We service automation in shops and build our own field equipment. We are entering a store-picking competition and need one robot for it. The robot must drive itself to a rack, take packaged goods off the shelf on its right side, collect them in its own hopper and bring them to the counter.

It works indoors on smooth shop floors, among judges and visitors, and reaches the hall over a loading ramp. Anyone beside it must be able to stop it. Between rounds our technicians repair it at the venue, so a failed drive or circuit board must be replaceable there with hand tools. Our existing tools have an ISO 9409-1-50-4-M6 face, and the robot must accept them. Our chargers and spares are for 48 V.

| Need | Target or limit |
|---|---|
| Quantity | 1 a year |
| Heaviest item | 3.8 kg |
| Smallest item face | 80 × 80 mm |
| Shelves to pick from | 900 to 1,300 mm above the floor, up to 500 mm out from the robot's side |
| Load in the hopper | 100 N |
| Travel speed | 1 m/s |
| Running time per charge | 2 h |
| Ramp | 1 in 12, foot and top |
| Turning round on the spot | in an aisle 1,500 mm wide |
| Length × width, without whatever reaches for the goods | 1,250 × 900 mm |
| Height when parked | 1,700 mm |
| Mass | 200 kg |
| People | a 70 mm leg detected anywhere round the body |
| Supply | 48 V battery |
| Bought parts and outside work | €40,000 |

The designer's answer:

**What the shelf asks for**

The heaviest item weighs 3.8 × 9.81 = 37 N. It may sit 500 mm beyond the robot's side, so about 850 mm from the middle of a 700 mm wide body. The tool must enter the shelf level, draw the item out, turn and let it down into the hopper.

A lift with a telescopic slide would need 400 mm of height, 500 mm of reach and a third long guide to the hopper. It still could not tilt an item. A six-joint arm does all of this from one foot. A closed arm bought complete would go back to its maker when a joint fails, so I build the arm from joints that we can exchange.

Fingers would need room on both sides of a packed item. At a friction of 0.5 and a safety of two, they would also squeeze with 75 N. Suction needs only the front face. Two 60 mm cups, 57 mm inside their lips, pull about 76 N each at 30 kPa. Together they hold the item four times over when it hangs, and twice over sideways at a friction of 0.5. Each cup has its own blower and hose, so a small face can be taken with one cup.

**Turning in the aisle and keeping grip**

With the driven axle at one end, the far corner would sweep a circle of about 2 m. Two driven wheels in the middle and four castors turn the body within 1.31 m.

Fixed wheels would hang free at the foot of the ramp, where the middle of the body stands about 425/24 = 18 mm high. Each wheel therefore sits on a swing arm that drops 21 mm, and rises as far for the ramp's top. There its spring is still 55 mm long, and would be solid at 42. On the level it gives 2.6 N/mm × 61 mm = 159 N. The lever of 320 to 170 mm and the drive's own weight make that about 350 N at the floor, and 160 N at full drop.

On the ramp 145 kg pulls back with 118 N, or 6 N m per wheel; the gearmotor is rated at 15. At 600 deg/s the 200 mm wheel runs 1.05 m/s. Braking is held to 15 N m so that the castors stay down.

At 145 kg the castors keep 1,422 − 700 = 722 N, and at 166 kg about 930. At a half-width of 245 mm the 722 N resist 177 N m of side moment. The arm, stretched out level with its item, makes about 142. That leaves little for a sudden stop, so the controller keeps a loaded arm within the shelf's 850 mm, where it makes 75. At 12 A a stop would take 183 to 281 in the shoulder, so I hold it to 7 A in a stop: 107 to 164, under the 177. From 1 m/s at the cups that halts even the stretched arm's 13 kg m² in 13 × 1.18/(107 − 75) = 0.48 s, before the contactors drop. Stops there have to be tested on a tether, with ballast added if a castor lifts.

**Chassis below, adjustable frame above**

The chassis is welded from 30 × 30 × 2.5 steel tube, because it takes castors, wheel pivots and arm. The rivet-nut holes for deck and trays are drilled after welding, with those plates clamped on as templates, so distortion does not matter there. The deck is 6 mm aluminium: 12 kg, where steel would be 34.

The arm stands 230 mm ahead of the axle on a 100 mm square column. Its four foot screws pass through the deck into two bearers 160 mm apart, so 142 N m pulls with 890 N on a pair of M6. The 13 kg battery lies low at the rear as a counterweight.

Above the deck I use 30 mm slotted profile. A welded upper frame would be stiffer, but this robot will get cameras and boxes moved until the day of the contest.

**Six joints in two sizes**

The price aim decides on two joint sizes, with one drive board and one brake solenoid for both. Each joint has a frameless motor, a hollow 100 to 1 strain wave reducer and a milled housing with a side socket.

- **Base:** its motor holds no weight on a level floor. Its rated 67 N m turns the stretched arm, estimated at 13 kg m², at 5 rad/s².
- **Shoulder:** at the far edge of the shelf the item makes 32 N m and the arm with its tool about 43, together 75. That is over the joint's rated 67, but the motor holds 1.4 × 100 × 0.65 = 91 steadily. Fully stretched, 142 is under the 150 peak but could last only 5 s in any minute, and the reach limit against tipping bars it.
- **Elbow:** the item makes 3.8 × 9.81 × 0.829 = 31 N m. With forearm and wrists the estimate is 66, too near the 67 rated to count as under it until they are weighed. The motor holds 91 steadily here too.
- **Wrists 1 and 2:** the item makes 16 N m at 437 mm. With the tool that is about 20, against 24 rated. Counted from the pose drawn, where the tool points 15.5 degrees below the forearm's line, the controller stops wrist 1 at 180 degrees upward, as at about 191 the tool would strike its own elbow. Downward the arm's pose sets the stop, always short of 360 − 191 = 169 degrees, where the tool is in the same place. The controller stops wrist 2 at 140 degrees backward and 110 forward, as the tool would strike the elbow at about 153 and the forearm at about 125.
- **Wrist 3:** an item on one cup makes 1.4 N m.

The upper arm is an 88.9 × 3.2 tube. At 142 N m it sees 8 MPa and bends the cups down by at most 0.7 mm.

A pin drops into a star wheel to hold each motor. The wheel is squeezed between bronze washers and slips at 2.2 N m in the large joint. That is 220 N m at the arm, 1.55 times the greatest load, so a stop in motion does not shock the gear.

Sockets are held by radial screws, and four spring pins take the torque without play. One pin stands off pitch, so a joint returns in one position only.

**Making one of each**

At one robot a year nothing may need a mould or pattern. Housings and elbow are milled from the solid; flanges, shafts and link ends are turned. Plates and panels are laser cut, and bent where needed. Link tubes are sawn, bonded and pinned.

The tool body is sintered from nylon powder, because its two curved air ducts could not be drilled. Covers and camera brackets are made the same way.

Motors, reducers, bearings, wheels, castors, battery, blowers, valves, cameras, scanners and controls are bought.

**Seeing people, and stopping**

One scanner in front would leave the rear blind. Two 270 degree scanners hang in opposite corners and look through a 35 mm slot round both ends of the body. The doors shade a sliver along each flank, which hides nothing over 64 mm thick.

Stop buttons on console, pendant, left rail and front rail make the drives brake, then drop both contactors after 0.5 s.

**Leads and hoses**

Power and CAN run through the hollow joints in short looms, from board to board. Their contacts pass one by one through a 7 mm bush. The two 30 mm hoses cannot go inside. They are strapped to the upper arm with slack at base, elbow and wrist, and the controller must keep them from winding up.

**Building and opening it**

Chassis, castors and wheel drives come first, then trays, deck, pedestal and base joint. Bay equipment, frame, hopper, console, cameras and stop boxes follow. The rest of the arm is stacked outward as far as the elbow, and the forearm comes on with its wrists already built; the looms are threaded on the way. Cabinet door, pendant, battery and skins go on last.

A joint comes off with two covers, six plugs and its socket screws; the pins are driven into the hollow. The battery slides out to the rear once rear skirt and band are off.

**Check against the brief**

- **Item of 3.8 kg:** met for short lifts with its weight at the cups; at the far edge of the shelf the shoulder's 75 N m is over its rated 67, though well under its peak. A centre 100 mm beyond the cups adds 3.7 N m. That takes the elbow to about 70 at full stretch, over its rated 67, and the wrists to their full 24. So deep heavy items must be taken closer in, and none may have its centre further out. Whether the contest has such items is still to be asked; they would need larger wrist joints. With the cups one over the other, the 3.7 N m also load the upper one with 3.7/0.07 = 53 of its 76 N. Grip on real packaging is to be tested.
- **Face of 80 mm:** met for light items, with one 60 mm cup: sideways it holds 1.9 kg twice over, and it resists tilting with 76 × 0.0285 = 2.2 N m. Sideways, one cup only just holds 3.8 kg, so heavy items need both, and a face 130 mm long. A heavy item with a smaller face would need another tool, so the buyer must tell us if there are any.
- **Shelves:** missed at the top one; within reach below it, but to be tested. With the cups 100 mm above the top shelf they get 550 mm beyond the side, and further at 900. But wrist 2 stands 184 mm above the cups, and the camera boom's underside is at 1,450. With the cups above 1,260 mm the arm must pass ahead of the boom, with the hoses on, as turning the wrist over takes half a turn of wrist 2, which its limits bar. On the top shelf an 80 mm item needs the cups at 1,340. So the boom must end behind the arm's path and its camera tilt down. Where it ends, what its camera then sees and how far the arm may swing past it have to be worked out together. The cameras' view is to be tested too: both on the frame look 20 degrees upward, and the upper one already stands above the shelves.
- **Hopper, 100 N:** met; even all of it on one of the four lugs bends that 4 mm angle with only about 20 MPa.
- **Speed:** met, 1.05 m/s.
- **Two hours:** to be tested. 48 V × 30 Ah allows a mean of 720 W, and both blowers alone can draw 1,000. So the suction board stops them between picks; a mean still over 720 W needs a larger battery.
- **Ramp:** met at the foot, to be tested at the top. There the wheels must rise 18 mm and can rise 21; with only 9 the body would rock over and one pair of castors lift. The springs then press each wheel down with 350 + 166 = 516 N, and at 145 kg the castors keep 1,422 − 1,032 = 390 N. At 395 mm from the axle they hold both pairs down while the weight acts within 390 × 395/1,422 = 108 mm of it. I estimate it 80 mm behind the axle, and the tilt adds about 20, so little is spare. It must cross slowly with the arm folded.
- **Turning:** met, 1.31 m over the ends of the rear rail.
- **Size:** met, 1,112 × 782 mm with pendant and hopper rim, 1,542 high.
- **Mass:** estimated at 145 to 166 kg. Both meet the limit, and weighing will settle it.
- **Leg of 70 mm:** met by geometry, with little to spare; to be tested.
- **Stop by hand:** met. The console has a button at the rear and the pendant one on the right. Front and left have a stop box each on the rail at 735 mm, as one would otherwise have to walk round to a button.
- **Tool face and 48 V:** met. The dowel sits in our suction tool's neck and the flange has only the hole, as a dowel in the flange would shut out tools without a hole for it. The computer needs an inverter, and the flange carries CAN but no power, so a driven tool needs its own lead.
- **Repair on site:** met for whole joints, wheel drives and boards. Stators are bonded in, so a spare joint of each size must travel along.
- **Cost:** not costed, so the €40,000 isn't shown to be kept. Bought parts and outside work must be priced before release. Two joint sizes, stock profile and parts without tooling serve it.

The weakest point is the loaded arm at full stretch, where the shoulder soon overheats and a sudden stop may tip the body; only the controller's reach limit keeps it from there.

**What comes next**

1. Work out the shorter boom and draw it: the model below doesn't have it yet, and it holds up the release.
2. Price the bought parts and outside work, and ask how deep the heavy items are and how small their faces.
3. Enter the reach limit, the wrists' limits and the shoulder's 7 A, and test the stops before visitors come near.
4. Weigh the robot at its castors, and cross the ramp's top.
5. Program the blowers and measure the mean draw.

design.py (build123d, millimetres) builds the pieces and their assembly, and ends with product, the parts list, where each made piece names the folder of its shop programs. Its other words: bodies: what moves as one, the first standing still; joins: how the copies of a body hold; joints: a tree, each at 0 in the pose drawn; stops: copies that meet at the end of a range; couples: gears, screws, belts and cables; rolls: how it runs on the floor; springs: their two ends; cables: drawn only; order: each copy with the way it comes from, and how far; show: about six seconds of the product at work; along: threaded on before the wire is fixed; carries: the load of its use; yearly: how many are made in a year; spec: the ratings, loads, sizes and flows of such a product; drives: what moves each axis; tools: tool points with their payload. Part 1 of 5:

FILE: design.py
"""Competition store-picking robot: two-wheel vehicle, slotted frame with hopper, six-joint arm, suction tool.

x is to the right, y forward, z up; the origin lies on the floor between the drive wheels.
"""
import math
from collections import defaultdict, namedtuple
from contextlib import contextmanager
from types import SimpleNamespace as Sizes

from build123d import *


# ---- Vehicle body
WIDTH, LENGTH, DECK_Z, DECK_T = 700, 1050, 280, 6
SKIN_T, SKIN_R = 1.2, 8  # thickness and inner corner radius of skirts and bands
SKIRT_Z, SLOT_Z, BAND_Z = 40, 175, 210  # the scanners look out between SLOT_Z and BAND_Z
SEAM_Y, DOOR_TOP, DOOR_R, SEAM = 230, 229, 8, 2
BUMPER_D, BUMPER_Z, BUMPER_END_Y = 10, 217, 265
SONAR_Y, SONAR_Z, SONAR_HOLE = 385, 84, 18.3
ISOLATOR_Y, ISOLATOR_Z = 150, 164
KEY_Z, KEY_HOLE, CONTROL_HOLE = 153, 16.2, 22.3
REFLECTOR, REFLECTOR_X = (55, 14, 1), 272
INNER_X, INNER_Y = WIDTH / 2 - SKIN_T, LENGTH / 2 - SKIN_T
# The skins stand clear of the weldment, on a spacer at each screw that is picked from 1 to 5 thick to suit; their screws float in level slots
SKIN_GAP, SKIN_SPACER, SKIN_SLOT = 3, (5.3, 18), (9, 6)
LID_WELDED, DECK_PLAY = 100, 1.5  # beyond that length the lid stands clear of the skirt's legs, which so can spring

# ---- Welded chassis. Its rivet-nut holes are drilled after welding, with deck and trays clamped on as templates
TUBE, TUBE_WALL, TUBE_R = 30, 2.5, 4
CASTOR_H, CASTOR_D, CASTOR_W, CASTOR_TRAIL = 100, 75, 25, 30
CASTOR_X, CASTOR_Y, CASTOR_PLATE, CASTOR_BOLTS = 275, 425, (77, 67, 2.5), (61.5, 51.5)
PLATE_T, CASTOR_PAD, CASTOR_PAD_HOLE = 6, (114, 134), 40
LOWER_Z, UPPER_Z = CASTOR_H + PLATE_T + TUBE / 2, DECK_Z - DECK_T - TUBE / 2
RAIL_X, END_Y, CROSS_Y = INNER_X - SKIN_GAP - TUBE / 2, INNER_Y - SKIN_GAP - TUBE / 2, SEAM_Y - TUBE / 2
SKIN_SIDE_Y, SKIN_END_X, DOOR_LOW_Y, DOOR_HIGH_Z = 270, 200, 160, 205  # places of the skin screws
EDGING_SCREW_Y, DECK_END_X, BEARER_SCREW_X = (120, 360), 130, 80
TRAY_T, TRAY_W, TRAY_Z, TRAY_SCREW_X, TRAY_GAP = 3, 360, 43, 120, 1
TRAY_Y = (END_Y + CROSS_Y) / 2
BATTERY = Sizes(wide=300, deep=235, high=95, rear_y=-450, play=1, tray_t=5, ear_t=3, grip=(110, 35, 10), plug_x=95)  # it slides in from the rear, level, on top of the lower tubes
BATTERY_PLUG, BATTERY_PLUG_IN, GUIDE_SCREW_Y = (36, 32, 18), 10, (-420, -260)
PLUG_GRIP = 0.04  # a socket's contacts squeeze its plug

# ---- Wheel drives
WHEEL_D, WHEEL_W, WHEEL_WEB, WHEEL_PILOT, WHEEL_PCD, WHEEL_SCREWS = 200, 50, 8, 40, 56, 6
AXLE_Z = WHEEL_D / 2
SWING_X, SWING_T, SWING_HALF, SWING_TOP = 215, 20, 190, 42
SWING_TRAVEL = (-7, 7)  # the wheel drops 21, which keeps it down at the foot of a 1 in 12 ramp, and rises as far for its top
PIVOT_Y, PIVOT_RISE, PIVOT_PLAY = -170, LOWER_Z - AXLE_Z, 0.2
BUSH = Sizes(bore=15, od=17, length=9, flange_d=23, flange_t=1)
STOP_Y, STOP_PIN, STOP_LUG_X = 175, (10, 45), 191
SWING_WINDOWS = (-95, 90), 30, 12  # places along the arm, diameter, height
GEARHEAD = Sizes(d=60, length=62, motor=125, pilot=40, pilot_h=3, pcd=52, collar=17, collar_h=5, shaft=14, shaft_h=35, key=(5, 20))
HUB_BEARING, HUB_FLANGE = (25, 42, 9), (70, 9)
HUB_FLOAT = 1  # room behind the bearing's outer ring, which slides in its seat: the gearhead's collar alone places the hub along its axis
SPRING = Sizes(y=150, wire=3.5, od=42, coils=10, free=155, seat_d=48, seat_t=4, spigot_h=8)
SPRING_FITTED = UPPER_Z - TUBE / 2 - AXLE_Z - SWING_TOP - 2 * SPRING.seat_t

# ---- Slotted frame
BAR, BAR_R, SLOT_W, LIP, SLOT_INSIDE, SLOT_DEPTH, RIB, CORE = 30, 2, 8.2, 2.2, 16.5, 8.6, 1.8, 6.8
KEY_ACCESS, END_THREAD = 6, 20
POST_X, POST_Y, SECOND_POST_Y = WIDTH / 2 - BAR / 2, -LENGTH / 2 + BAR / 2, -390
EDGING_Z, MID_Z, UPPER_RAIL_Z, TOP_Z = DECK_Z + BAR / 2, 735, 1205, 1465  # centre lines
EDGING_CROSS_Y = (420, LENGTH / 2 - BAR / 2)
MID_CROSS_Y, FRONT_CROSS_Y, FRONT_CROSS_SCREW_X, BOOM_END_Y = -150, 330, 60, 330
SHORT_POST_X = 15
SHELF_Z, SHELF_L, LONG_SHELF_Z, LONG_SHELF_L = (459, 521), 175, 655, 375
SHELF, SHELF_SCREWS = (165, 130, 3), 110
ROOF, ROOF_Y, ROOF_FRONT_Y, ROOF_REAR_SCREW_X = (710, 305, 3), -380, -250, 290
CORNER_PLATE, CORNER_PLATE_T, CORNER_HOLES = 80, 3, (42, 68)
ANGLE, ANGLE_T, ANGLE_W, ANGLE_HOLE = 30, 4, 28, 19
HOPPER = Sizes(y=-380, floor=(360, 250), slope=62, slant=146, t=2, screws=(280, 210))
HOPPER_RAIL_X, VALVE_X = HOPPER.floor[0] / 2 + BAR / 2, 120
CONSOLE = Sizes(t=2, z=1221, high=151, knee=114, lean=34, deep=90, ear=27, back_ear=18, screws=116, pitch=58)
CONSOLE_W = POST_X - SHORT_POST_X - BAR
CAMERA, CAMERA_SCREWS, CAMERA_TILT, CAMERA_OUT = (90, 25, 25), 45, 20, 26
CAMERA_FOOT, CAMERA_FOOT_SCREWS, CAMERA_PAD_T, CAMERA_AHEAD = (60, 30, 6), 32, 5, 62
TOP_CAMERA, LOW_CAMERA = Sizes(y=298, rise=26), Sizes(y=195, rise=0)
PENDANT, PENDANT_Y, PENDANT_Z = (340, 240, 44), -195, 680
HOOK = Sizes(apart=260, wide=50, t=2, high=40, lip=15, play=0.5, screws=26, screw_z=26)  # the pendant hangs on the side rail by two of them
TIE = Sizes(wide=4.8, t=1.3, head=(5.6, 8, 7.9), boom_y=-125)
TIES = (("Black", "Second post-2", 1, SECOND_POST_Y, (905, 1095, 1270)), ("Black", "Second post-1", -1, SECOND_POST_Y, (1310,)),
        ("White", "Second post-1", -1, SECOND_POST_Y, (1110,)), ("White", "Right post-1", 1, POST_Y, (855, 1130)))  # the post, its place, and the heights

# ---- Electronics bay
CABINET = Sizes(x=218, y=-22.5, long=475, deep=197, high=423, t=1.5, lip=16, sill=40, door=(34, 422), door_screws=(457, 340), floor_screws=(130, 430))
CABINET_CABLE_Y, CABLE_HOLE = -170, 44
DOOR_KNOB = Sizes(d=20, neck=10, high=20, at=(-60, 130))  # behind the pendant
GROMMETS = Sizes(bay_y=-200, bay_z=370, bay_d=35, pendant_x=82, pendant_z=60)
GLAND = Sizes(thread=16, deep=8, flats=19, high=25, bore=8.2, nut=(22, 5))  # M16 x 1.5
EARTH_AT, EARTH_TAG = (-128, -240), Sizes(wide=8.5, t=1.7, reach=15.75, tube=4.8, barrel=7)
STAND = Sizes(x=95, y=-380, wide=380, deep=180, high=78, foot=22, t=2, screws=300, front_screw=-30)
COMPUTER, COMPUTER_SCREWS, COMPUTER_WALL, COOLER_AT = (380, 176, 272), (320, 120), 8, (-75, 185)
BLOWER = Sizes(d=145, high=125, foot=150, screws=126, filter_d=90, filter_h=50, at=((-160, 30), (-60, -120)))
DUCT, DUCT_AT = (40, 60, 335), (-124, -440)
FILTER_D, FILTER_L, FILTER_PORTS = 56, 110, 24
# A suction valve sits on each blower's inlet. Its diaphragm shuts the blower off and opens the hose to the air, when the release valve puts the blower's vacuum behind it
SUCTION_VALVE = Sizes(d=44, high=40, chamber=(56, 24), chamber_y=18, vent=12, ports={"vacuum": (6, 7), "pilot": (8, 20), "sensor": (4, 33)})  # each port's tube and height
RELEASE_VALVE = Sizes(body=(16, 24, 38), ear=30, coil=(22, 48), coil_z=20, ports={"vacuum": (6, 11), "pilot": (8, 19), "air": (6, 27)})
BARB_L = 10  # of the push-on nipples
SWITCH_BOX, SWITCH_BOX_X = (105, 66, 58), 247
STOP_BOX, STOP_BOX_LEFT_Y, STOP_BOX_FRONT_X = (60, 40, 40), -60, -240  # on the left side rail and the front cross rail
# A scanner stands right in the corner of the skin, under the chassis tubes, and looks along both faces; the doors hide nothing over 64 thick, where a leg is 70
SCANNER = Sizes(d=50, body=31, window=(46, 40), window_h=32, screws=28, inset=26, heading=-50, drop=34)
SCANNER_BRACKET = Sizes(wide=40, t=3, toe=12, web=-44, heel=-70, nuts=(-59, 22))
Unit = namedtuple("Unit", "long wide high screw fins across")
UNIT_EAR, UNIT_FOOT = 14, 3
INVERTER, INVERTER_AT = Unit(290, 150, 158, 5, 9, (-55, 55)), (-228, -337)
GRILLE = Sizes(across=-17, z=60, rings=(20, 34, 48, 62, 76), slot=4, spoke=4, deep=3)  # over the inverter's fan
WHEEL_DRIVER = Unit(116, 70, 36, 4, 6, (0,))
BASE_CONTROLLER = Unit(116, 80, 32, 4, 0, (0,))
ARM_CONTROLLER = Unit(200, 150, 55, 3, 10, (-55, 55))
CONVERTER = Unit(110, 80, 24, 3, 7, (0,))
SAFETY_RELAY = Unit(100, 45, 110, 3, 0, (0,))
PRECHARGE = Unit(80, 45, 40, 3, 4, (0,))
CONTACTOR = Unit(60, 45, 70, 3, 0, (0,))
FUSE_BLOCK = Unit(100, 60, 40, 3, 0, (0,))
BRAKE_CHOPPER = Unit(110, 60, 40, 3, 5, (0,))
CABINET_UNITS = (("Arm controller", ARM_CONTROLLER, 100, 290), ("Converter", CONVERTER, -90, 290), ("Safety relay", SAFETY_RELAY, 150, 140),
                 ("Contactor", CONTACTOR, 38, 140), ("Contactor", CONTACTOR, -52, 140), ("Fuse block", FUSE_BLOCK, -150, 205), ("Fuse block", FUSE_BLOCK, 10, 75),
                 ("Brake chopper", BRAKE_CHOPPER, 148, 75), ("Precharge unit", PRECHARGE, -74, 380))  # along the back wall, and height
DRIVER_X = 115
SUCTION_BOARD, SUCTION_BOARD_SCREWS, BOARD_T, SUCTION_PLUG_H = (110, 70), (100, 60), 1.6, 7
SUCTION_PLUGS = {"supply": (-36, -27), "serial": (18, -27), "valve 1": (48, -12), "valve 2": (48, 8), "blower 1": (-34, 28), "blower 2": (-16, 28), "pressure 1": (-38, 2), "pressure 2": (-20, 2)}

# ---- Pedestal
ARM_Y, ARM_Z = 230, MID_Z - BAR / 2
COLUMN, COLUMN_R, COLUMN_WALL, COLUMN_CORES, PEDESTAL_T = 100, 6, 4, 76, 12
PEDESTAL_FOOT, PEDESTAL_TOP, PEDESTAL_TOP_SHIFT, PEDESTAL_SCREW_Y = (190, 190), (170, 200), 18, 80
COLUMN_L = ARM_Z - DECK_Z - 2 * PEDESTAL_T
FOOT_SOCKET = Sizes(y=-16, body=(24, 14, 17), flange=(42, 14, 3), screws=33, play=0.5, plug=(20, 10, 18), plug_in=8, pitch=5.5)  # the arm unplugs here, under its foot
FOOT_SLACK, FOOT_SLACK_Z = ((0, 0), (0, 20), (-22, 20), (-22, FOOT_SOCKET.y), (0, FOOT_SOCKET.y)), 21  # the loom's corners in the foot, which let the arm lift off its dowels

# ---- Arm
SHOULDER_H, UPPER_ARM, FOREARM = 100, 425, 392
UPPER_ARM_ANGLE, FOREARM_ANGLE, TOOL_ANGLE = 131, 20.5, 5  # from +x, rising
ELBOW_LIMIT = 160
COLLAR_T, BLEND_R, SPIGOT_PLAY, GLUE_GAP, SEAT_GRIP = 3, 6, 0.04, 0.05, 0.02
# A socket takes a spigot: outside, bore, depth, the spigot's bore, its radial screws, how far they lie from the mouth, and the spring pins between them.
# The pins take torque and bending without play: 2.1 kN on one at the most, where it bears 8.8. One stands off pitch, so that a joint goes back in one way only
Socket = namedtuple("Socket", "od bore deep inside screw screw_l angles ring pin")
BIG_SOCKET = Socket(90, 78, 15, 66, 5, 12, range(0, 360, 60), 8, (5, 12))
SMALL_SOCKET = Socket(66, 58, 12, 47, 4, 10, range(0, 360, 60), 6.5, (4, 10))
THICK_SOCKET = BIG_SOCKET._replace(od=100, screw_l=16, pin=(5, 16))
SOCKET_PIN_ANGLES, PIN_GRIP = (30, 150, 210, 335), 0.04
FOREARM_SOCKET = BIG_SOCKET._replace(od=75, bore=64, inside=52)
# In a joint z runs toward the output from the reducer's seat
HOUSING_FRONT, STATOR_SEAT, WEB_Z = 14, -50, -56.5
# The reducer's own bearings alone place the rotor along its axis. The tail bearing is tight on the shaft and slides in the housing, where a wave washer preloads it
TAIL_PLAY, TAIL_FLOAT, TAIL_LIP = 0.02, 1.5, 2.5
BIG = Sizes(
    name="Large", retainer="Cable retainer", rated=67, peak=150, od=122, skirt=116, rear=-90, chamber=112, socket=BIG_SOCKET, boss_z=-38, boss_x=74, channel=(24, 46.5, -73), bus_way=(50, 11), lead_way=(37, 10),
    reducer=Sizes(od=115, flange=9, pcd=102, n=12, m=4, body=90, depth=27.5, out_z=21, length=55.5, bore=29, shaft=35, out_d=76, out_pcd=57, in_d=42, in_pcd=35.5),
    motor=Sizes(od=85, stack=13, length=24, gap_d=63, bore=51, rim=2.2), bearing=(25, 37, 7), bearing_name="6805", web_rear=-67,
    preload=Sizes(bore=31, t=0.4, free=3.4, newtons=60), clutch=Sizes(seat=22, flats=20.4, washer=35, spring_t=0.6, springs=2, newtons=500, nut=28),
    flange_screw=16, output_web=7, output_screw=12, input_screw=20, collar_d=56, shoulder_d=28, shaft_bore=17, tube=(15, 1), tube_bearing=(15, 24, 5), tube_bearing_name="6802")
SMALL = Sizes(
    name="Small", retainer="Small cable retainer", rated=24, peak=54, od=88, skirt=85, rear=-79, chamber=83, socket=SMALL_SOCKET, boss_z=-26, boss_x=56, channel=(18, 34, -42), bus_way=(36, 8.5), lead_way=(30, 8),
    reducer=Sizes(od=84, flange=7, pcd=74, n=12, m=3, body=64, depth=28.5, out_z=20, length=56.5, bore=19, shaft=24, out_d=54, out_pcd=40, in_d=32, in_pcd=25.5),
    motor=Sizes(od=60, stack=10, length=19, gap_d=43, bore=33, rim=1.8), bearing=(17, 26, 5), bearing_name="6803", web_rear=-64.5,
    preload=Sizes(bore=21.4, t=0.3, free=3.2, newtons=40), clutch=Sizes(seat=15, flats=13.8, washer=28, spring_t=0.35, springs=1, newtons=135, nut=20),
    flange_screw=12, output_web=6, output_screw=10, input_screw=20, collar_d=38, shoulder_d=19, shaft_bore=11.5, tube=(10, 1), tube_bearing=(10, 19, 5), tube_bearing_name="6800")
AIR_GAP, INPUT_PILOT, INPUT_THREAD, SEAL_DROP = 0.6, 4.5, 4, 0.7
OUTPUT_PILOT, PILOT_DEPTH, PILOT_WALL, TUBE_LIP = 4, 3.5, 3, 1  # the reducer's output stands out of its case, and the flange's collar goes over it
# The brake's pin stops a light star wheel. That is squeezed between two bronze washers, which the shaft drives by its flats. A ring nut sets the squeeze against a torque wrench,
# and is then threadlocked: the wheel slips at 2.2 N m in the large joint and 0.45 in the small, 1.55 and 2.2 times the greatest load, and less than harms the gear.
# A quarter turn of the nut either way covers a friction of 0.12 to 0.2, and takes up wear. So it brakes a moving joint, and a joint without power can be forced by hand
BRAKE = Sizes(od=46, root=36, t=1.5, tooth=6, teeth=4, gap=1, washer_t=2, play=0.2, spring_fitted=2.2, spring_free=2.9, angle=120, r=33, screws=22, coil=(14, 14, 12), pin=(5, 14), stroke=5)
BRAKE_NUT = Sizes(t=2.5, pitch=0.75, thread=4.5, slot=(3, 1.2))  # thread: its length on the shaft's tail
ENCODER = Sizes(motor_od=44, motor_r=18.5, t=3, joint_od=38, joint_r=15.5, disc_t=2, gap=1, set_screw=5, head=(7, 10, 3.5), angles=(30, 0))
DRIVE_BOARD = Sizes(d=76, hole=20, post_r=33.5, posts=(60, 180, 300), notches=(0, 120, 240), notch_d=11, notch_r=37.5, plug_r=30.5, can_r=29.3, bullet_r=35, bullets=6, socket_h=5.5, plug_h=16)
DRIVE_PLUGS, PLUG_PITCH = {"tube": 30, "brake": 151, "motor": 209, "side": 270}, 2.5  # round the joint's axis
# A loom is a finished lead. At each end it has a 4 mm sleeved bullet pin for 48 V, a bullet socket for the return, and a two-way CAN plug 5.6 across its corners:
# one after the other they pass the smallest bush, which is 7. So a joint comes off with two covers and six plugs
BUS_D, CAN_D, MOTOR_LEAD_D, BRAKE_LEAD_D = 2.6, 2, 1.5, 1  # BUS_D: 2 mm2 of fine strands in thin ETFE
LOOM_BUSH = Sizes(wall=0.5, long=5, rim=2, rim_t=1, grip=0.04)  # nylon, in both mouths of each cable tube
GUARD_GRIP = 0.1  # the acetal ring's interference in its housing; the output flange keeps it in
STANDOFF, LONG_STANDOFF, RETAINER_T, COVER_WALL, COVER_GRIP, LEAD_ANGLE = 12, 16, 5, 2, 3, 240
LOOP_RISE, COVER_ROOM = 13, 17
SLACK_LOOP, SIDE_WAY = ((-23, 20), (-23, -24), (0, -24), (0, 0)), (20, -14)  # the looms' corners between the cover's posts
for j in (BIG, SMALL):
    j.mouth = j.reducer.out_z + COLLAR_T  # where the next socket begins
    j.in_z = j.reducer.out_z + 1 - j.reducer.length
    j.rotor_z = STATOR_SEAT + j.motor.stack + 2
    j.hub_end = j.in_z - j.input_screw + INPUT_THREAD
    j.bearing_z = WEB_Z - j.bearing[2]
    j.tail_floor = j.bearing_z - TAIL_FLOAT
    j.clutch_z = j.web_rear - BRAKE.gap  # the front faces of the first washer, the star wheel, the motor's encoder ring and the nut
    j.star_z = j.clutch_z - BRAKE.washer_t
    j.ring_z = j.star_z - BRAKE.t - BRAKE.washer_t - BRAKE.spring_fitted
    j.nut_z = j.ring_z - ENCODER.t
    j.tail_end = j.nut_z - BRAKE_NUT.t - 0.5
    j.board_z = j.web_rear - LONG_STANDOFF
    j.retainer_z = j.board_z - BOARD_T - STANDOFF
    j.tube_end = j.retainer_z - RETAINER_T - 0.5
    j.loop_z = j.retainer_z - RETAINER_T - LOOP_RISE
    j.cover_z = j.retainer_z - RETAINER_T - COVER_ROOM - COVER_WALL
ELBOW = Sizes(od=100, rear=-104, chamber=86, socket=FOREARM_SOCKET, boss_z=-59, boss_x=64, cover_pcd=93, cover_h=9)
UPPER_TUBE, FOREARM_TUBE, PLUG_L, PLUG_PLAY, PLUG_WALL = (88.9, 3.2), (75, 2), 22, 0.3, 3.5
LINK_PIN = Sizes(d=3, long=10, angles=(0, 180))  # ISO 8752; two clock each end in its tube and stand behind the bond
# A link end: its socket, its tube and the length of the cone between them
LinkEnd = namedtuple("LinkEnd", "socket tube cone")
UPPER_END, ELBOW_END, WRIST_END = LinkEnd(BIG_SOCKET, UPPER_TUBE, 5), LinkEnd(FOREARM_SOCKET, FOREARM_TUBE, 5), LinkEnd(SMALL_SOCKET, FOREARM_TUBE, 10)
UPPER_TUBE_L = UPPER_ARM - 2 * (BIG.boss_x + UPPER_END.cone)
FOREARM_TUBE_L = FOREARM - ELBOW.boss_x - SMALL.boss_x - ELBOW_END.cone - WRIST_END.cone
FOOT = Sizes(d=150, t=10, pcd=132, bore=70, high=SHOULDER_H + BIG.boss_z - BIG.mouth)
TOOL_FLANGE = Sizes(d=63, long=41, recess=31.5, pcd=50, cavity=38, socket_z=19.5)  # ISO 9409-1-50-4-M6
DOWEL_FLOAT = 2  # the dowel that clocks the foot stands in a radial slot that is so much longer than wide

# ---- Suction tool
NECK = Sizes(long=125, d=36, bore=25, flange_t=8, pilot=4, plug=30, screws=(8, 22))
TOOL = Sizes(long=170, wide=106, low=-32, high=73, wall=3, rear_wall=8, bulkhead=5, plate_t=1.5, collar=50, cup_y=35, cup_z=13, duct=(24, 19), spigot=25, boss_d=8, window=(80, 20), camera_y=-6, camera_z=55)
USB_D, USB_TONGUE, USB_PLUG, USB_PLUG_NOSE = 4, (6.5, 8.3, 2.5), (11, 12.4, 22), 4  # USB-C: the lead, the plug's shell, and its angled grip
TOOL_INLETS = ((-36, 36, 24), (-38, -17, 30))  # across, height and droop of the two hose spigots
NOZZLE = Sizes(shank=20, deep=14, collar=26, collar_h=12, nipple=16.5, nipple_h=9, bead=20, bead_h=4, bore=12)  # the cup's neck sits between collar and bead
CUP_D, CUP_H, CUP_BORE, HOSE_D = 60, 40, 16, 30
CUFF_L, CUFF_GRIP, CLIP_W, CLIP_T = 20, 0.4, 9, 0.7  # the hoses' soft ends and their clips
STRAP_W, STRAP_T, STRAP_AT, STRAP_HOSES = 10, 1.5, (250, 272), ((86, -49), (34, -96))  # along the upper arm; the hoses beside it and along y

X, Y, Z = Vector(1, 0, 0), Vector(0, 1, 0), Vector(0, 0, 1)
UP, DOWN = (Align.CENTER, Align.CENTER, Align.MIN), (Align.CENTER, Align.CENTER, Align.MAX)
SIDES = (-1, 1)
PITCH = {3: 0.5, 4: 0.7, 5: 0.8, 6: 1, 8: 1.25, 10: 1.5}
TAP_DRILL = {3: 2.5, 4: 3.3, 5: 4.2, 6: 5, 8: 6.8}
CLEAR = {3: 3.4, 4: 4.5, 5: 5.5, 6: 6.6, 8: 9, 10: 10.5}
RIVET_NUT = {5: Sizes(d=7, neck=5.6, long=9.8, thread=5.5), 6: Sizes(d=9, neck=7.2, long=11.2, thread=6.5)}  # reduced head, as set
CLINCH_NUT, CLINCH_SHANK = {3: Sizes(d=4.2, od=6.3, high=1.5), 4: Sizes(d=5.4, od=7.9, high=2)}, 0.9
THICK_WASHER = (6.4, 17, 3)  # DIN 7349
SUNK_HEAD, SINK_BELOW = 2.24, 0.35  # ISO 10642: head over thread; its depth under a round face
POINT = 0.3  # height of a drill's point over its diameter


# ======== Features that many pieces share

def frame(origin, z=Z, x=None):
    return Plane(origin, x_dir=x, z_dir=z).location


def polar(r, angle, z=0):
    return Vector(r * math.cos(math.radians(angle)), r * math.sin(math.radians(angle)), z)


def ring_of(pcd, count, z=0, start=0):
    return [polar(pcd / 2, start + 360 * k / count, z) for k in range(count)]


def grid_of(long, wide, z=0, x=0, y=0):
    return [Vector(x + i * long / 2, y + k * wide / 2, z) for i in SIDES for k in SIDES]


# A hole: its mouth, the way out of it, drill and depth; thread size and length; countersink; reamed size
Drilled = namedtuple("Drilled", "at out d depth through tap thread sink ream", defaults=(True, 0, 0, 0, 0))


def plain(spots, out, d, depth):
    return [Drilled(Vector(p), out, d, depth) for p in spots]


def tapped(spots, out, m, depth, through=True):
    return [Drilled(Vector(p), out, TAP_DRILL[m], depth if through else depth + 3 * PITCH[m], through, m, depth) for p in spots]


def sunk(spots, out, m, depth, below=0):
    return [Drilled(Vector(p), out, CLEAR[m], depth, sink=SUNK_HEAD * m + 2 * below) for p in spots]


def for_rivet_nuts(spots, out, m):
    return [Drilled(Vector(p), out, RIVET_NUT[m].d, TUBE_WALL, sink=RIVET_NUT[m].d + 1) for p in spots]


def for_clinch_nuts(spots, out, m, t):
    return plain(spots, out, CLINCH_NUT[m].d, t)


def reamed(spots, out, d, depth, through=True):
    return [Drilled(Vector(p), out, round(d - (0.2 if d < 13 else 0.5), 1), depth if through else depth + 1, through, thread=depth, ream=d) for p in spots]


def cut_holes(holes):
    alike = defaultdict(list)
    for hole in holes:
        alike[hole._replace(at=None, out=None)].append(frame(hole.at, hole.out))
    for hole, mouths in alike.items():
        with Locations(*mouths):
            if hole.tap or hole.ream:
                Cylinder((hole.tap or hole.ream) / 2, hole.thread, align=DOWN, mode=Mode.SUBTRACT)
            if hole.depth > hole.thread:
                Cylinder(hole.d / 2, hole.depth, align=DOWN, mode=Mode.SUBTRACT)
            if hole.sink:
                with Locations((0, 0, 1)):  # it runs on into a blend that rises beside it
                    Cone(0, hole.sink / 2 + 1, hole.sink / 2 + 1, align=DOWN, mode=Mode.SUBTRACT)
            if not hole.through:
                with Locations((0, 0, -hole.depth)):
                    Cone(0, hole.d / 2, POINT * hole.d, align=DOWN, mode=Mode.SUBTRACT)


def chamfered(profile):
    """A lathe profile of (diameter, z) corners, closed; a third number breaks that corner. Gives (radius, z)."""
    points, out = [Vector(p[0] / 2, p[1]) for p in profile], []
    for k, corner in enumerate(profile):
        ends = (points[k - 1], points[(k + 1) % len(points)])
        out += [points[k] + (end - points[k]).normalized() * corner[2] for end in ends] if len(corner) > 2 else [points[k]]
    return [(p.X, p.Y) for p in out]


def half_section(profile):
    with BuildSketch(Plane.XZ) as sketch:
        Polygon(*chamfered(profile), align=None)
    return sketch.sketch


def bent_section(line, t, r, plane):
    """The section of sheet that is bent at each corner of its middle line, with inner radius r."""
    points = [Vector(*p) for p in line]
    ways = [(b - a).normalized() for a, b in zip(points, points[1:])]
    lefts = [Vector(-w.Y, w.X) for w in ways]
    mitres = [lefts[0], *((a + b) / (1 + a.dot(b)) for a, b in zip(lefts, lefts[1:])), lefts[-1]]
    faces = {side: [p + m * side * t / 2 for p, m in zip(points, mitres)] for side in SIDES}
    with BuildSketch(plane) as sketch:
        Polygon(*faces[-1], *reversed(faces[1]), align=None)
        for k in range(1, len(points) - 1):
            for side in SIDES:
                inner = side * ways[k - 1].cross(ways[k]).Z > 0
                fillet(sketch.vertices().sort_by_distance(faces[side][k])[0], r if inner else r + t)
    return sketch.sketch


def make_plate(size, holes, radius=3):
    """A flat rectangular plate on z = 0."""
    with BuildPart() as plate:
        with BuildSketch():
            RectangleRounded(size[0], size[1], radius)
        extrude(amount=size[2])
        cut_holes(holes)
    return plate.part


Groove = namedtuple("Groove", "d low high")


def make_turned(profile, holes=(), groove=None):
    with BuildPart() as piece:
        revolve(half_section(profile), Axis.Z)
        if groove:
            d, low, high = groove
            revolve(half_section([(d, low), (2 * d, low), (2 * d, high), (d, high)]), Axis.Z, mode=Mode.SUBTRACT)
        cut_holes(holes)
    return piece.part


def make_ring(bore, od, low, high, edge=0.3):
    return make_turned([(bore, low, edge), (od, low, edge), (od, high, edge), (bore, high, edge)])


def make_round_tube(tube, length, holes=()):
    with BuildPart() as piece:
        with BuildSketch():
            Circle(tube[0] / 2)
            Circle(tube[0] / 2 - tube[1], mode=Mode.SUBTRACT)
        extrude(amount=length)
        cut_holes(holes)
    return piece.part


# ======== Chassis. A tube lies along x about its middle, with its outer face toward -y

def on_outer(xs, m):
    return for_rivet_nuts([(x, -TUBE / 2, 0) for x in xs], -Y, m)


def on_top(xs, m, side=1):
    return for_rivet_nuts([(x, 0, side * TUBE / 2) for x in xs], Z * side, m)


def both(*values):
    return [side * v for v in values for side in SIDES]


SIDE_TUBE_L, CROSS_TUBE_L = 2 * (INNER_Y - SKIN_R), 2 * RAIL_X - TUBE
TUBES = {
    "Lower side tube": (SIDE_TUBE_L, on_outer(both(SKIN_SIDE_Y, DOOR_LOW_Y), 5)),
    "Upper side tube": (SIDE_TUBE_L, on_outer(both(SKIN_SIDE_Y, DOOR_LOW_Y), 5)
                        + for_rivet_nuts([(x, RAIL_X - POST_X, TUBE / 2) for x in both(*EDGING_SCREW_Y)], Z, 6)),
    "Lower end tube": (CROSS_TUBE_L, on_outer(both(SKIN_END_X), 5) + on_top(both(TRAY_SCREW_X), 5)),
    "Upper end tube": (CROSS_TUBE_L, on_outer(both(SKIN_END_X), 5) + on_top(both(DECK_END_X), 6)),
    "Cross tube": (CROSS_TUBE_L, on_top(both(TRAY_SCREW_X), 5)),
    "Deck bearer": (CROSS_TUBE_L, on_top(both(BEARER_SCREW_X), 6) + on_top(both(SWING_X + SWING_T / 2), 6, -1)),
    "Upright": (UPPER_Z - LOWER_Z - TUBE, on_outer([DOOR_HIGH_Z - (UPPER_Z + LOWER_Z) / 2], 5)),
}


def make_chassis_tube(name):
    length, holes = TUBES[name]
    with BuildPart() as tube:
        with BuildSketch(Plane.YZ):
            RectangleRounded(TUBE, TUBE, TUBE_R)
            RectangleRounded(TUBE - 2 * TUBE_WALL, TUBE - 2 * TUBE_WALL, TUBE_R - TUBE_WALL, mode=Mode.SUBTRACT)
        extrude(amount=length / 2, both=True)
        cut_holes(holes)
    return tube.part


CASTOR_PAD_SHIFT = (12, 22)  # the pad's middle lies this far outward of the swivel
CASTOR_PAD_HOLES = plain(grid_of(*CASTOR_BOLTS, PLATE_T), Z, CLEAR[8], PLATE_T)


def make_castor_pad():
    with BuildPart() as pad:
        with BuildSketch():
            with Locations(CASTOR_PAD_SHIFT):
                RectangleRounded(*CASTOR_PAD, 12)
            Circle(CASTOR_PAD_HOLE / 2, mode=Mode.SUBTRACT)
        extrude(amount=PLATE_T)
        cut_holes(CASTOR_PAD_HOLES)
    return pad.part


def make_pivot_lug():
    """x runs forward from the pivot."""
    reach = CROSS_Y - TUBE / 2 + PIVOT_Y
    with BuildPart() as lug:
        with BuildSketch():
            Rectangle(reach, TUBE - 2, align=(Align.MAX, Align.CENTER))
            Circle(TUBE / 2 - 1)
            Circle(CLEAR[10] / 2, mode=Mode.SUBTRACT)
        extrude(amount=PLATE_T)
    return lug.part


def make_stop_lug():
    """The ends of its slot limit the swing arm; the origin is the stop pin."""
    radius, reach, play = STOP_Y - PIVOT_Y, CROSS_Y - TUBE / 2 - STOP_Y, 0.5
    low, high = (at - side * math.degrees(play / radius) for at, side in zip(SWING_TRAVEL, SIDES))
    bottom, top = (round(radius * math.sin(math.radians(at))) + 15 * side for at, side in zip(SWING_TRAVEL, SIDES))
    with BuildPart() as lug:
        with BuildSketch() as outline:
            with Locations((reach, bottom)):
                Rectangle(reach + 17, top - bottom, align=(Align.MAX, Align.MIN))
            fillet(outline.vertices().group_by(Axis.X)[0], 10)
            with BuildLine(mode=Mode.PRIVATE) as path:
                CenterArc((-radius, 0), radius, low, high - low)
            SlotArc(path.wire(), STOP_PIN[0] + 2 * play, mode=Mode.SUBTRACT)
        extrude(amount=PLATE_T)
    return lug.part


def unit_feet(unit, z=0):
    return [Vector(side * (unit.long + UNIT_EAR) / 2, y, z) for side in SIDES for y in unit.across]


FRONT_UNITS = (("Wheel driver", WHEEL_DRIVER, -DRIVER_X), ("Wheel driver", WHEEL_DRIVER, DRIVER_X), ("Base controller", BASE_CONTROLLER, 0))
TRAY_RISE = LOWER_Z + TUBE / 2 - TRAY_Z
TRAY_EARS = plain(grid_of(2 * TRAY_SCREW_X, END_Y - CROSS_Y, TRAY_RISE + TRAY_T), Z, CLEAR[5], TRAY_T)
DRIVER_TRAY_HOLES = [hole for _, unit, x in FRONT_UNITS for hole in for_clinch_nuts([(x + p.Y, p.X, TRAY_T) for p in unit_feet(unit)], Z, unit.screw, TRAY_T)]


def make_driver_tray():
    """Hangs between an end tube and a cross tube."""
    span = (END_Y - CROSS_Y) / 2
    wall, ear, low, high = span - TUBE / 2 - TRAY_GAP - TRAY_T / 2, span + 11, TRAY_T / 2, TRAY_RISE + TRAY_T / 2
    line = [(-ear, high), (-wall, high), (-wall, low), (wall, low), (wall, high), (ear, high)]
    with BuildPart() as tray:
        extrude(bent_section(line, TRAY_T, TRAY_T, Plane.YZ), amount=TRAY_W / 2, both=True)
        cut_holes(TRAY_EARS + DRIVER_TRAY_HOLES)
    return tray.part


GUIDE_X = BATTERY.wide / 2 + BATTERY.play + BAR / 2
GUIDE_SPOTS = [Vector(x, y + TRAY_Y, BATTERY.tray_t) for x in both(GUIDE_X) for y in GUIDE_SCREW_Y]
BATTERY_TRAY_HOLES = sunk(grid_of(2 * TRAY_SCREW_X, END_Y - CROSS_Y, BATTERY.tray_t), Z, 5, BATTERY.tray_t)


def make_battery_tray():
    """Lies on an end tube and a cross tube; the battery slides over it between two guides."""
    return make_plate((2 * GUIDE_X + BAR, END_Y - CROSS_Y + 24, BATTERY.tray_t), BATTERY_TRAY_HOLES + plain(GUIDE_SPOTS, Z, CLEAR[6], BATTERY.tray_t))


BATTERY_EARS = plain([(x, -BATTERY.ear_t, BAR / 2) for x in both(GUIDE_X)], -Y, CLEAR[8], BATTERY.ear_t)
BATTERY_SOCKETS = [Vector(x, BATTERY_PLUG_IN - BATTERY.ear_t, BAR / 2) for x in both(BATTERY.plug_x)]


def make_battery_plug(less=0):
    """Its nose lies on y = 0; the bevel keys it."""
    wide, long, high = BATTERY_PLUG
    with BuildPart() as plug:
        Box(wide - less, long, high - less, align=(Align.CENTER, Align.MAX, Align.CENTER))
        chamfer(plug.edges().filter_by(Axis.Y).group_by(Axis.Z)[-1], 3)
    return plug.part


def make_battery():
    """Its rear face lies on y = 0, with two ears, a grip and two sockets."""
    b, (span, reach, rod) = BATTERY, BATTERY.grip
    with BuildPart() as pack:
        Box(b.wide, b.deep, b.high, align=(Align.CENTER, Align.MIN, Align.MIN))
        chamfer([e for e in pack.faces().sort_by(Axis.Y)[-1].edges()], 3)
        Box(2 * GUIDE_X + BAR, b.ear_t, BAR, align=(Align.CENTER, Align.MAX, Align.MIN))
        with BuildLine(mode=Mode.PRIVATE) as bow:
            FilletPolyline(*[(x, y, BAR / 2) for x, y in ((-span / 2, 0), (-span / 2, -reach), (span / 2, -reach), (span / 2, 0))], radius=rod)
        with BuildSketch(Plane((-span / 2, 0, BAR / 2), z_dir=Y)):
            Circle(rod / 2)
        sweep(path=bow.line)
        with Locations(*BATTERY_SOCKETS):
            add(make_battery_plug(PLUG_GRIP), mode=Mode.SUBTRACT)
        cut_holes(BATTERY_EARS)
    return pack.part


# ======== Deck and skins

EDGING_SPOTS = [Vector(x, y) for x in both(POST_X) for y in both(*EDGING_SCREW_Y)]
PEDESTAL_SPOTS = grid_of(2 * BEARER_SCREW_X, 2 * PEDESTAL_SCREW_Y, y=ARM_Y)
DECK_SPOTS = grid_of(2 * DECK_END_X, 2 * END_Y) + [Vector(x, -CROSS_Y) for x in both(BEARER_SCREW_X)]
TURNS = (Rot(0, 0, 0), Rot(0, 0, 180))  # the rear end of the vehicle, and the front
SCANNERS_AT = [turn * Pos(INNER_X - SCANNER.inset, SCANNER.inset - INNER_Y, DECK_Z - DECK_T - SCANNER.drop) * Rot(0, 0, SCANNER.heading) for turn in TURNS]
SCANNER_THREADS = [Vector(0, y) for y in both(SCANNER.screws / 2)]
SCANNER_NUTS = for_clinch_nuts([(SCANNER_BRACKET.nuts[0], y, SCANNER.drop) for y in both(SCANNER_BRACKET.nuts[1] / 2)], Z, 4, SCANNER_BRACKET.t)
SCANNER_SPOTS = [Vector(p.X, p.Y) for where in SCANNERS_AT for p in ((where * Pos(hole.at)).position for hole in SCANNER_NUTS)]
INVERTER_SPOTS = [Vector(INVERTER_AT[0] + p.Y, INVERTER_AT[1] + p.X) for p in unit_feet(INVERTER)]
STAND_SPOTS = [Vector(STAND.x + x, STAND.y + side * (STAND.deep + STAND.foot + 2) / 2)
               for side, xs in ((-1, both(STAND.screws / 2)), (1, (-STAND.screws / 2, STAND.front_screw))) for x in xs]  # the front ones lie clear of the cabinet
BLOWER_SPOTS = [p for x, y in BLOWER.at for p in grid_of(BLOWER.screws, BLOWER.screws, x=x, y=y)]
DUCT_SPOTS = [Vector(DUCT_AT[0], DUCT_AT[1] + y) for y in both((DUCT[1] + UNIT_EAR) / 2)]
CABINET_SPOTS = grid_of(*CABINET.floor_screws, x=CABINET.x, y=CABINET.y)
DECK_WAYS = (Vector(0, ARM_Y), Vector(CABINET.x, CABINET_CABLE_Y))


def raised(spots, z):
    return [p + Z * z for p in spots]


DECK_MACHINED = (sunk(raised(DECK_SPOTS, DECK_T), Z, 6, DECK_T) + sunk(raised(SCANNER_SPOTS, DECK_T), Z, 4, DECK_T)
                 + tapped(raised(INVERTER_SPOTS + STAND_SPOTS + BLOWER_SPOTS + DUCT_SPOTS + CABINET_SPOTS + [Vector(EARTH_AT)], DECK_T), Z, 5, DECK_T)
                 + plain(raised(EDGING_SPOTS + PEDESTAL_SPOTS, DECK_T), Z, CLEAR[6], DECK_T))


def make_deck():
    ways = plain(raised(DECK_WAYS, DECK_T), Z, CABLE_HOLE, DECK_T)
    return make_plate((2 * (INNER_X - DECK_PLAY), 2 * (INNER_Y - DECK_PLAY), DECK_T), DECK_MACHINED + ways, SKIN_R)


SCANNER_SUNK = sunk(raised(SCANNER_THREADS, SCANNER_BRACKET.t), Z, 3, SCANNER_BRACKET.t)


def make_scanner_bracket():
    """Its heel lies under the deck, and its toe reaches out beneath the chassis tubes; the scanner hangs from z = 0."""
    b = SCANNER_BRACKET
    low, high = b.t / 2, SCANNER.drop - b.t / 2
    with BuildPart() as bracket:
        extrude(bent_section([(b.heel, high), (b.web, high), (b.web, low), (b.toe, low)], b.t, b.t, Plane.XZ), amount=b.wide / 2, both=True)
        cut_holes(SCANNER_SUNK + SCANNER_NUTS)
    return bracket.part


def skin_screws(z):
    """Round the rear end of the vehicle."""
    return ([hole for side in SIDES for hole in plain([(side * WIDTH / 2, -SKIN_SIDE_Y, z)], X * side, CLEAR[5], SKIN_T)]
            + plain([(x, -LENGTH / 2, z) for x in both(SKIN_END_X)], -Y, CLEAR[5], SKIN_T))


def skin_slots(screws):
    with BuildSketch(*[Plane(hole.at, x_dir=Y if hole.out.X else X, z_dir=hole.out) for hole in screws]) as slots:
        SlotOverall(*SKIN_SLOT)
    return slots.sketch


def make_wrap(low, high, screws, holes=()):
    """A band round the rear end, from seam to seam; the front one is turned about."""
    x, y, end = (WIDTH - SKIN_T) / 2, -(LENGTH - SKIN_T) / 2, -SEAM_Y - SEAM / 2
    with BuildPart() as wrap:
        extrude(bent_section([(-x, end), (-x, y), (x, y), (x, end)], SKIN_T, SKIN_R, Plane.XY.offset(low)), amount=high - low, dir=Z)
        extrude(skin_slots(screws), amount=SKIN_T, both=True, mode=Mode.SUBTRACT)
        cut_holes(holes)
    return wrap.part


def make_skirt():
    sonars = [hole for side in SIDES for hole in plain([(side * WIDTH / 2, -SONAR_Y, SONAR_Z)], X * side, SONAR_HOLE, SKIN_T)]
    return make_wrap(SKIRT_Z, SLOT_Z, skin_screws(LOWER_Z), sonars + plain([(0, -LENGTH / 2, KEY_Z)], -Y, KEY_HOLE, SKIN_T))


def make_band():
    return make_wrap(BAND_Z, DECK_Z, skin_screws(UPPER_Z))


def make_skirt_lid(round_battery=False):
    with BuildPart() as lid:
        with BuildSketch() as outline:
            Rectangle(2 * INNER_X, LID_WELDED, align=(Align.CENTER, Align.MIN))
            Rectangle(2 * (INNER_X - SKIN_GAP), INNER_Y - SEAM_Y - SEAM / 2 - SKIN_GAP, align=(Align.CENTER, Align.MIN))
            if round_battery:
                with Locations((0, INNER_Y + BATTERY.rear_y - 2)):
                    RectangleRounded(BATTERY.wide + 6, 2 * BATTERY.deep, 2, align=(Align.CENTER, Align.MIN), mode=Mode.SUBTRACT)
            fillet(outline.vertices().group_by(Axis.Y)[0], SKIN_R)
        extrude(amount=SKIN_T)
    return lid.part


BUMPER_R = SKIN_R + SKIN_T + BUMPER_D / 2
BUMPER_X, BUMPER_Y = (WIDTH + BUMPER_D) / 2, -(LENGTH + BUMPER_D) / 2


def make_bumper():
    with BuildPart() as rod:
        with BuildLine() as path:
            FilletPolyline((-BUMPER_X, -BUMPER_END_Y), (-BUMPER_X, BUMPER_Y), (BUMPER_X, BUMPER_Y), (BUMPER_X, -BUMPER_END_Y), radius=BUMPER_R)
        with BuildSketch(Plane((-BUMPER_X, -BUMPER_END_Y, 0), z_dir=Y)):
            Circle(BUMPER_D / 2)
        sweep(path=path.line)
    return rod.part


# Door and strip lie flat: x runs along the vehicle, y is the height
DOOR_SCREWS = [Vector(x, LOWER_Z, SKIN_T) for x in both(DOOR_LOW_Y)] + [Vector(x, DOOR_HIGH_Z, SKIN_T) for x in both(CROSS_Y)]
STRIP_SCREWS = [Vector(x, UPPER_Z, SKIN_T) for x in both(DOOR_LOW_Y)]


def make_side_panel(low, high, radius, screws, holes=()):
    with BuildPart() as panel:
        with BuildSketch():
            with Locations((0, (low + high) / 2)):
                RectangleRounded(2 * SEAM_Y - SEAM, high - low, radius)
        extrude(amount=SKIN_T)
        extrude(skin_slots(screws), amount=SKIN_T, both=True, mode=Mode.SUBTRACT)
        cut_holes(holes)
    return panel.part


def make_door():
    return make_side_panel(SKIRT_Z, DOOR_TOP, DOOR_R, plain(DOOR_SCREWS, Z, CLEAR[5], SKIN_T), plain([(ISOLATOR_Y, ISOLATOR_Z, SKIN_T)], Z, CONTROL_HOLE, SKIN_T))


def make_side_strip():
    return make_side_panel(DOOR_TOP + SEAM, DECK_Z, 2, plain(STRIP_SCREWS, Z, CLEAR[5], SKIN_T))


# ======== Wheel drive: z runs outward from the gearhead's face, y is up, x is forward on the right side

def swing_outline(side):
    """Corners with their radii."""
    corners = [(-SWING_HALF, SWING_TOP, 18), (-SWING_HALF, 0, 18), (-25, -SWING_TOP, 40), (25, -SWING_TOP, 40), (SWING_HALF, 6, 12), (SWING_HALF, SWING_TOP, 8)]
    return [(side * x, y, r) for x, y, r in corners][::side]


def swing_holes(side):
    return (plain(ring_of(GEARHEAD.pcd, 4, SWING_T, 45), Z, CLEAR[5], SWING_T) + reamed([(side * PIVOT_Y, PIVOT_RISE, SWING_T)], Z, BUSH.od, SWING_T)
            + reamed([(side * STOP_Y, PIVOT_RISE, SWING_T)], Z, STOP_PIN[0] - 0.02, SWING_T))


def swing_seat_hole(side):
    return tapped([(side * SPRING.y, SWING_TOP, SWING_T / 2)], Y, 6, 12, through=False)


HUB_SEAT, HUB_SEAT_DEEP = HUB_BEARING[1] + 0.02, HUB_BEARING[2] + HUB_FLOAT
PILOT_SEAT = GEARHEAD.pilot + 0.02
SWING_BORE = [(0, 0), (PILOT_SEAT + 1, 0), (PILOT_SEAT, 0.5), (PILOT_SEAT, SWING_T - HUB_SEAT_DEEP), (HUB_SEAT, SWING_T - HUB_SEAT_DEEP), (HUB_SEAT, SWING_T - 0.5), (HUB_SEAT + 1, SWING_T), (0, SWING_T)]


def make_swing_arm(side):
    corners = swing_outline(side)
    with BuildPart() as arm:
        with BuildSketch() as outline:
            Polygon(*[c[:2] for c in corners], align=None)
            for x, y, r in corners:
                fillet(outline.vertices().sort_by_distance((x, y, 0))[0], r)
            with Locations(*[(side * x, SWING_WINDOWS[2]) for x in SWING_WINDOWS[0]]):
                Circle(SWING_WINDOWS[1] / 2, mode=Mode.SUBTRACT)
        extrude(amount=SWING_T)
        revolve(half_section(SWING_BORE), Axis.Z, mode=Mode.SUBTRACT)
        cut_holes(swing_holes(side) + swing_seat_hole(side))
    return arm.part


HUB_FACE, KEY_TOP, KEYWAY_TOP = GEARHEAD.shaft_h + 0.5, GEARHEAD.shaft / 2 + 2, GEARHEAD.shaft / 2 + 2.3

HUB_PROFILE = [(GEARHEAD.shaft + 0.01, GEARHEAD.collar_h, 0.5), (HUB_BEARING[0] + 0.01, GEARHEAD.collar_h, 0.5), (HUB_BEARING[0] + 0.01, SWING_T), (HUB_BEARING[0] + 3, SWING_T),
               (HUB_BEARING[0] + 3, HUB_FACE - HUB_FLANGE[1]), (HUB_FLANGE[0], HUB_FACE - HUB_FLANGE[1], 0.5), (HUB_FLANGE[0], HUB_FACE, 0.5), (WHEEL_PILOT - SPIGOT_PLAY, HUB_FACE),
               (WHEEL_PILOT - SPIGOT_PLAY, HUB_FACE + 6, 0.5), (26, HUB_FACE + 6, 0.5), (26, HUB_FACE), (GEARHEAD.shaft + 0.01, HUB_FACE, 0.5)]
HUB_HOLES = tapped(ring_of(WHEEL_PCD, WHEEL_SCREWS, HUB_FACE), Z, 6, HUB_FLANGE[1])


def make_wheel_hub():
    with BuildPart() as hub:
        revolve(half_section(HUB_PROFILE), Axis.Z)
        Box(KEYWAY_TOP, GEARHEAD.key[0], HUB_FACE, align=(Align.MIN, Align.CENTER, Align.MIN), mode=Mode.SUBTRACT)  # DIN 6885 keyway
        cut_holes(HUB_HOLES)
    return hub.part


SLEEVE_L = SWING_T + 2 * (BUSH.flange_t + PIVOT_PLAY)
SLEEVE_PROFILE = [(CLEAR[10], 0), (BUSH.bore - 0.05, 0, 0.5), (BUSH.bore - 0.05, SLEEVE_L, 0.5), (CLEAR[10], SLEEVE_L)]
SPRING_SPIGOT = SPRING.od - 2 * SPRING.wire - 3
SEAT_PROFILE = [(CLEAR[6], 0), (SPRING.seat_d, 0, 0.5), (SPRING.seat_d, SPRING.seat_t, 0.5), (SPRING_SPIGOT, SPRING.seat_t),
                (SPRING_SPIGOT, SPRING.seat_t + SPRING.spigot_h, 1), (CLEAR[6], SPRING.seat_t + SPRING.spigot_h)]


def make_pivot_sleeve():
    return make_turned(SLEEVE_PROFILE)


def make_spring_seat():
    return make_turned(SEAT_PROFILE)


def make_gearmotor():
    g = GEARHEAD
    with BuildPart() as case:
        Cylinder(g.d / 2, g.length, align=DOWN)
        with BuildSketch(Plane.XY.offset(-g.length)):
            RectangleRounded(g.d, g.d, 8)
        extrude(amount=-g.motor)
        with Locations((0, g.d / 2, -g.length - g.motor + 30)):
            Box(26, 20, 36)  # sockets for power, brake and encoder
        Cylinder(g.pilot / 2, g.pilot_h, align=UP)
        with Locations((0, 0, g.pilot_h)):
            Cylinder(g.collar / 2 + 0.05, 25.1, align=DOWN, mode=Mode.SUBTRACT)
        with PolarLocations(g.pcd / 2, 4, 45):
            Cylinder(2.5, 12, align=DOWN, mode=Mode.SUBTRACT)
    return case.part


KEY_Z0 = GEARHEAD.shaft_h - GEARHEAD.key[1] - 5


def key_outline(x):
    with BuildSketch(Plane((x, 0, KEY_Z0 + GEARHEAD.key[1] / 2), x_dir=Z, z_dir=X)) as sketch:
        SlotOverall(GEARHEAD.key[1], GEARHEAD.key[0])
    return sketch.sketch


def make_gearmotor_shaft():
    g = GEARHEAD
    with BuildPart() as shaft:
        revolve(half_section([(0, g.pilot_h - 25), (g.collar, g.pilot_h - 25), (g.collar, g.collar_h), (g.shaft, g.collar_h), (g.shaft, g.shaft_h, 0.5),
                              (5, g.shaft_h), (5, g.shaft_h - 12), (0, g.shaft_h - 12)]), Axis.Z)
        extrude(key_outline(KEY_TOP - g.key[0]), amount=g.key[0], mode=Mode.SUBTRACT)
    return shaft.part


def make_key():
    with BuildPart() as key:
        extrude(key_outline(KEY_TOP - GEARHEAD.key[0]), amount=GEARHEAD.key[0])
    return key.part


def make_wheel_centre():
    rim = WHEEL_D - 30
    return make_turned([(WHEEL_PILOT, 0, 0.6), (rim, 0), (rim, WHEEL_W), (rim - 12, WHEEL_W), (rim - 18, WHEEL_WEB), (WHEEL_PILOT, WHEEL_WEB)],
                       plain(ring_of(WHEEL_PCD, WHEEL_SCREWS, WHEEL_WEB), Z, CLEAR[6], WHEEL_WEB))


def make_tyre():
    return make_turned([(WHEEL_D - 30, 0), (WHEEL_D, 0, 4), (WHEEL_D, WHEEL_W, 4), (WHEEL_D - 30, WHEEL_W)])


def make_bush():
    b = BUSH
    return make_turned([(b.bore, b.flange_t - b.length), (b.od, b.flange_t - b.length, 0.4), (b.od, 0), (b.flange_d, 0), (b.flange_d, b.flange_t), (b.bore, b.flange_t)])


# The castor hangs from z = 0 and trails toward -y; on the vehicle it is turned about
CASTOR_AXLE = Vector(0, -CASTOR_TRAIL, CASTOR_D / 2 - CASTOR_H)


def make_castor_plate():
    with BuildPart() as plate:
        with BuildSketch():
            RectangleRounded(*CASTOR_PLATE[:2], 6)
            with GridLocations(*CASTOR_BOLTS, 2, 2):
                Circle(4.1, mode=Mode.SUBTRACT)
        extrude(amount=-CASTOR_PLATE[2])
        revolve(half_section([(0, -2), (36, -2), (46, -6.5), (10, -6.5), (10, -14.1), (15, -14.1), (10, -16.5), (0, -16.5)]), Axis.Z)  # upper race and king pin
    return plate.part


def make_castor_fork():
    with BuildPart() as fork:
        with BuildSketch(Plane.YZ):
            Polygon((25, -11.5), (-25, -11.5), (CASTOR_AXLE.Y - 11, CASTOR_AXLE.Z - 9), (CASTOR_AXLE.Y + 6, CASTOR_AXLE.Z - 9), (25, -22), align=None)
        extrude(amount=18.5, both=True)
        with Locations((0, 0, -14)):
            Box(32, 2 * CASTOR_D, CASTOR_H, align=DOWN, mode=Mode.SUBTRACT)
        with Locations((0, 0, -11.5)):
            Cone(25, 23, 4.9, align=UP)  # lower race
        Cylinder(5.1, 15, align=DOWN, mode=Mode.SUBTRACT)
        with Locations(frame(CASTOR_AXLE, X)):
            Cylinder(4, 42)
    return fork.part


def make_castor_wheel():
    half = [(CASTOR_D, CASTOR_W / 2, 3), (55, CASTOR_W / 2), (50, 5), (18, 5), (18, 15.8), (8.2, 15.8)]
    return make_turned([(d, -z, *edge) for d, z, *edge in half[::-1]] + half)


# ======== Slotted frame. A bar lies along x from 0; on a post, y is the robot's x and z its y

def bar_outline():
    """30 x 30 profile with 8 mm slots, anticlockwise; the corners carry their radius."""
    h, lean = BAR / 2, RIB / math.sqrt(2)
    floor, knee = h - SLOT_DEPTH, SLOT_INSIDE / 2 + lean
    half = [(h, SLOT_W / 2), (h - LIP, SLOT_W / 2), (h - LIP, SLOT_INSIDE / 2), (knee, SLOT_INSIDE / 2), (floor, floor - lean)]
    side = [(a, -b) for a, b in half] + half[::-1] + [(h, h, BAR_R)]
    return [(a * c - b * s, a * s + b * c, *r) for c, s in ((1, 0), (0, 1), (-1, 0), (0, -1)) for a, b, *r in side]


def bar(length, ends=0, key_y=(), key_z=(), bolt_y=(), bolt_z=()):
    """ends: how many are tapped; key: holes for the key of an end screw; bolt: holes for M6."""
    holes = [hole for x, out in ((0, -X), (length, X))[:ends] for hole in tapped([(x, 0, 0)], out, 8, END_THREAD, through=False)]
    for xs, out, d in ((key_y, Y, KEY_ACCESS), (key_z, Z, KEY_ACCESS), (bolt_y, Y, CLEAR[6]), (bolt_z, Z, CLEAR[6])):
        holes += plain([X * x + out * BAR / 2 for x in xs], out, d, BAR)
    return length, holes


def since(start, *values):
    return [v - start for v in values]


POST_FOOT, BETWEEN, SIDE_START, REAR_Y = DECK_Z + BAR, 2 * POST_X - BAR, POST_Y + BAR / 2, POST_Y - BAR
POST_L, SIDE_L, HOPPER_RAIL_L = TOP_Z + BAR / 2 - POST_FOOT, FRONT_CROSS_Y + BAR / 2 - SIDE_START, MID_CROSS_Y - REAR_Y + BAR
POST_KEYS = dict(ends=1, key_z=since(POST_FOOT, MID_Z, TOP_Z))
SIDE_KEYS = dict(ends=1, key_z=since(SIDE_START, SECOND_POST_Y), key_y=since(SIDE_START, MID_CROSS_Y, FRONT_CROSS_Y))
BARS = {
    "Edging": bar(LENGTH, key_z=[BAR / 2], key_y=since(-LENGTH / 2, *EDGING_CROSS_Y), bolt_z=since(-LENGTH / 2, *both(*EDGING_SCREW_Y))),
    "Left post": bar(POST_L, key_y=since(POST_FOOT, *SHELF_Z, LONG_SHELF_Z, UPPER_RAIL_Z, TOP_Z), **POST_KEYS),
    "Right post": bar(POST_L, key_y=since(POST_FOOT, UPPER_RAIL_Z, TOP_Z), **POST_KEYS),
    "Second post": bar(TOP_Z - MID_Z - BAR, 2),
    "Short post": bar(TOP_Z - UPPER_RAIL_Z - BAR, 2),
    "Left side rail": bar(SIDE_L, **SIDE_KEYS),
    "Right side rail": bar(SIDE_L, **SIDE_KEYS),
    "Cross rail": bar(BETWEEN, 2),
    "Front cross rail": bar(BETWEEN, 2, bolt_z=since(-BETWEEN / 2, *both(FRONT_CROSS_SCREW_X))),
    "Rear rail": bar(BETWEEN, 2, key_z=since(-BETWEEN / 2, SHORT_POST_X)),
    "Rear mid rail": bar(WIDTH, bolt_y=since(-WIDTH / 2, *both(POST_X))),
    "Top side rail": bar(ROOF_FRONT_Y + BAR / 2 - SIDE_START, 1, key_z=since(SIDE_START, SECOND_POST_Y)),
    "Camera boom": bar(BOOM_END_Y - SIDE_START, 1, key_z=since(SIDE_START, SECOND_POST_Y)),
    "Hopper rail": bar(HOPPER_RAIL_L, bolt_z=[BAR / 2, HOPPER_RAIL_L - BAR / 2]),
    "Hopper bearer": bar(HOPPER.floor[0], 2),
    "Shelf rail": bar(SHELF_L, 1),
    "Long shelf rail": bar(LONG_SHELF_L, 1),
    "Battery guide": bar(BATTERY.deep, 1),
    "Rear roof bearer": bar(WIDTH, bolt_z=since(-WIDTH / 2, *both(ROOF_REAR_SCREW_X))),
    "Front roof bearer": bar(WIDTH, bolt_z=since(-WIDTH / 2, *both(POST_X))),
}
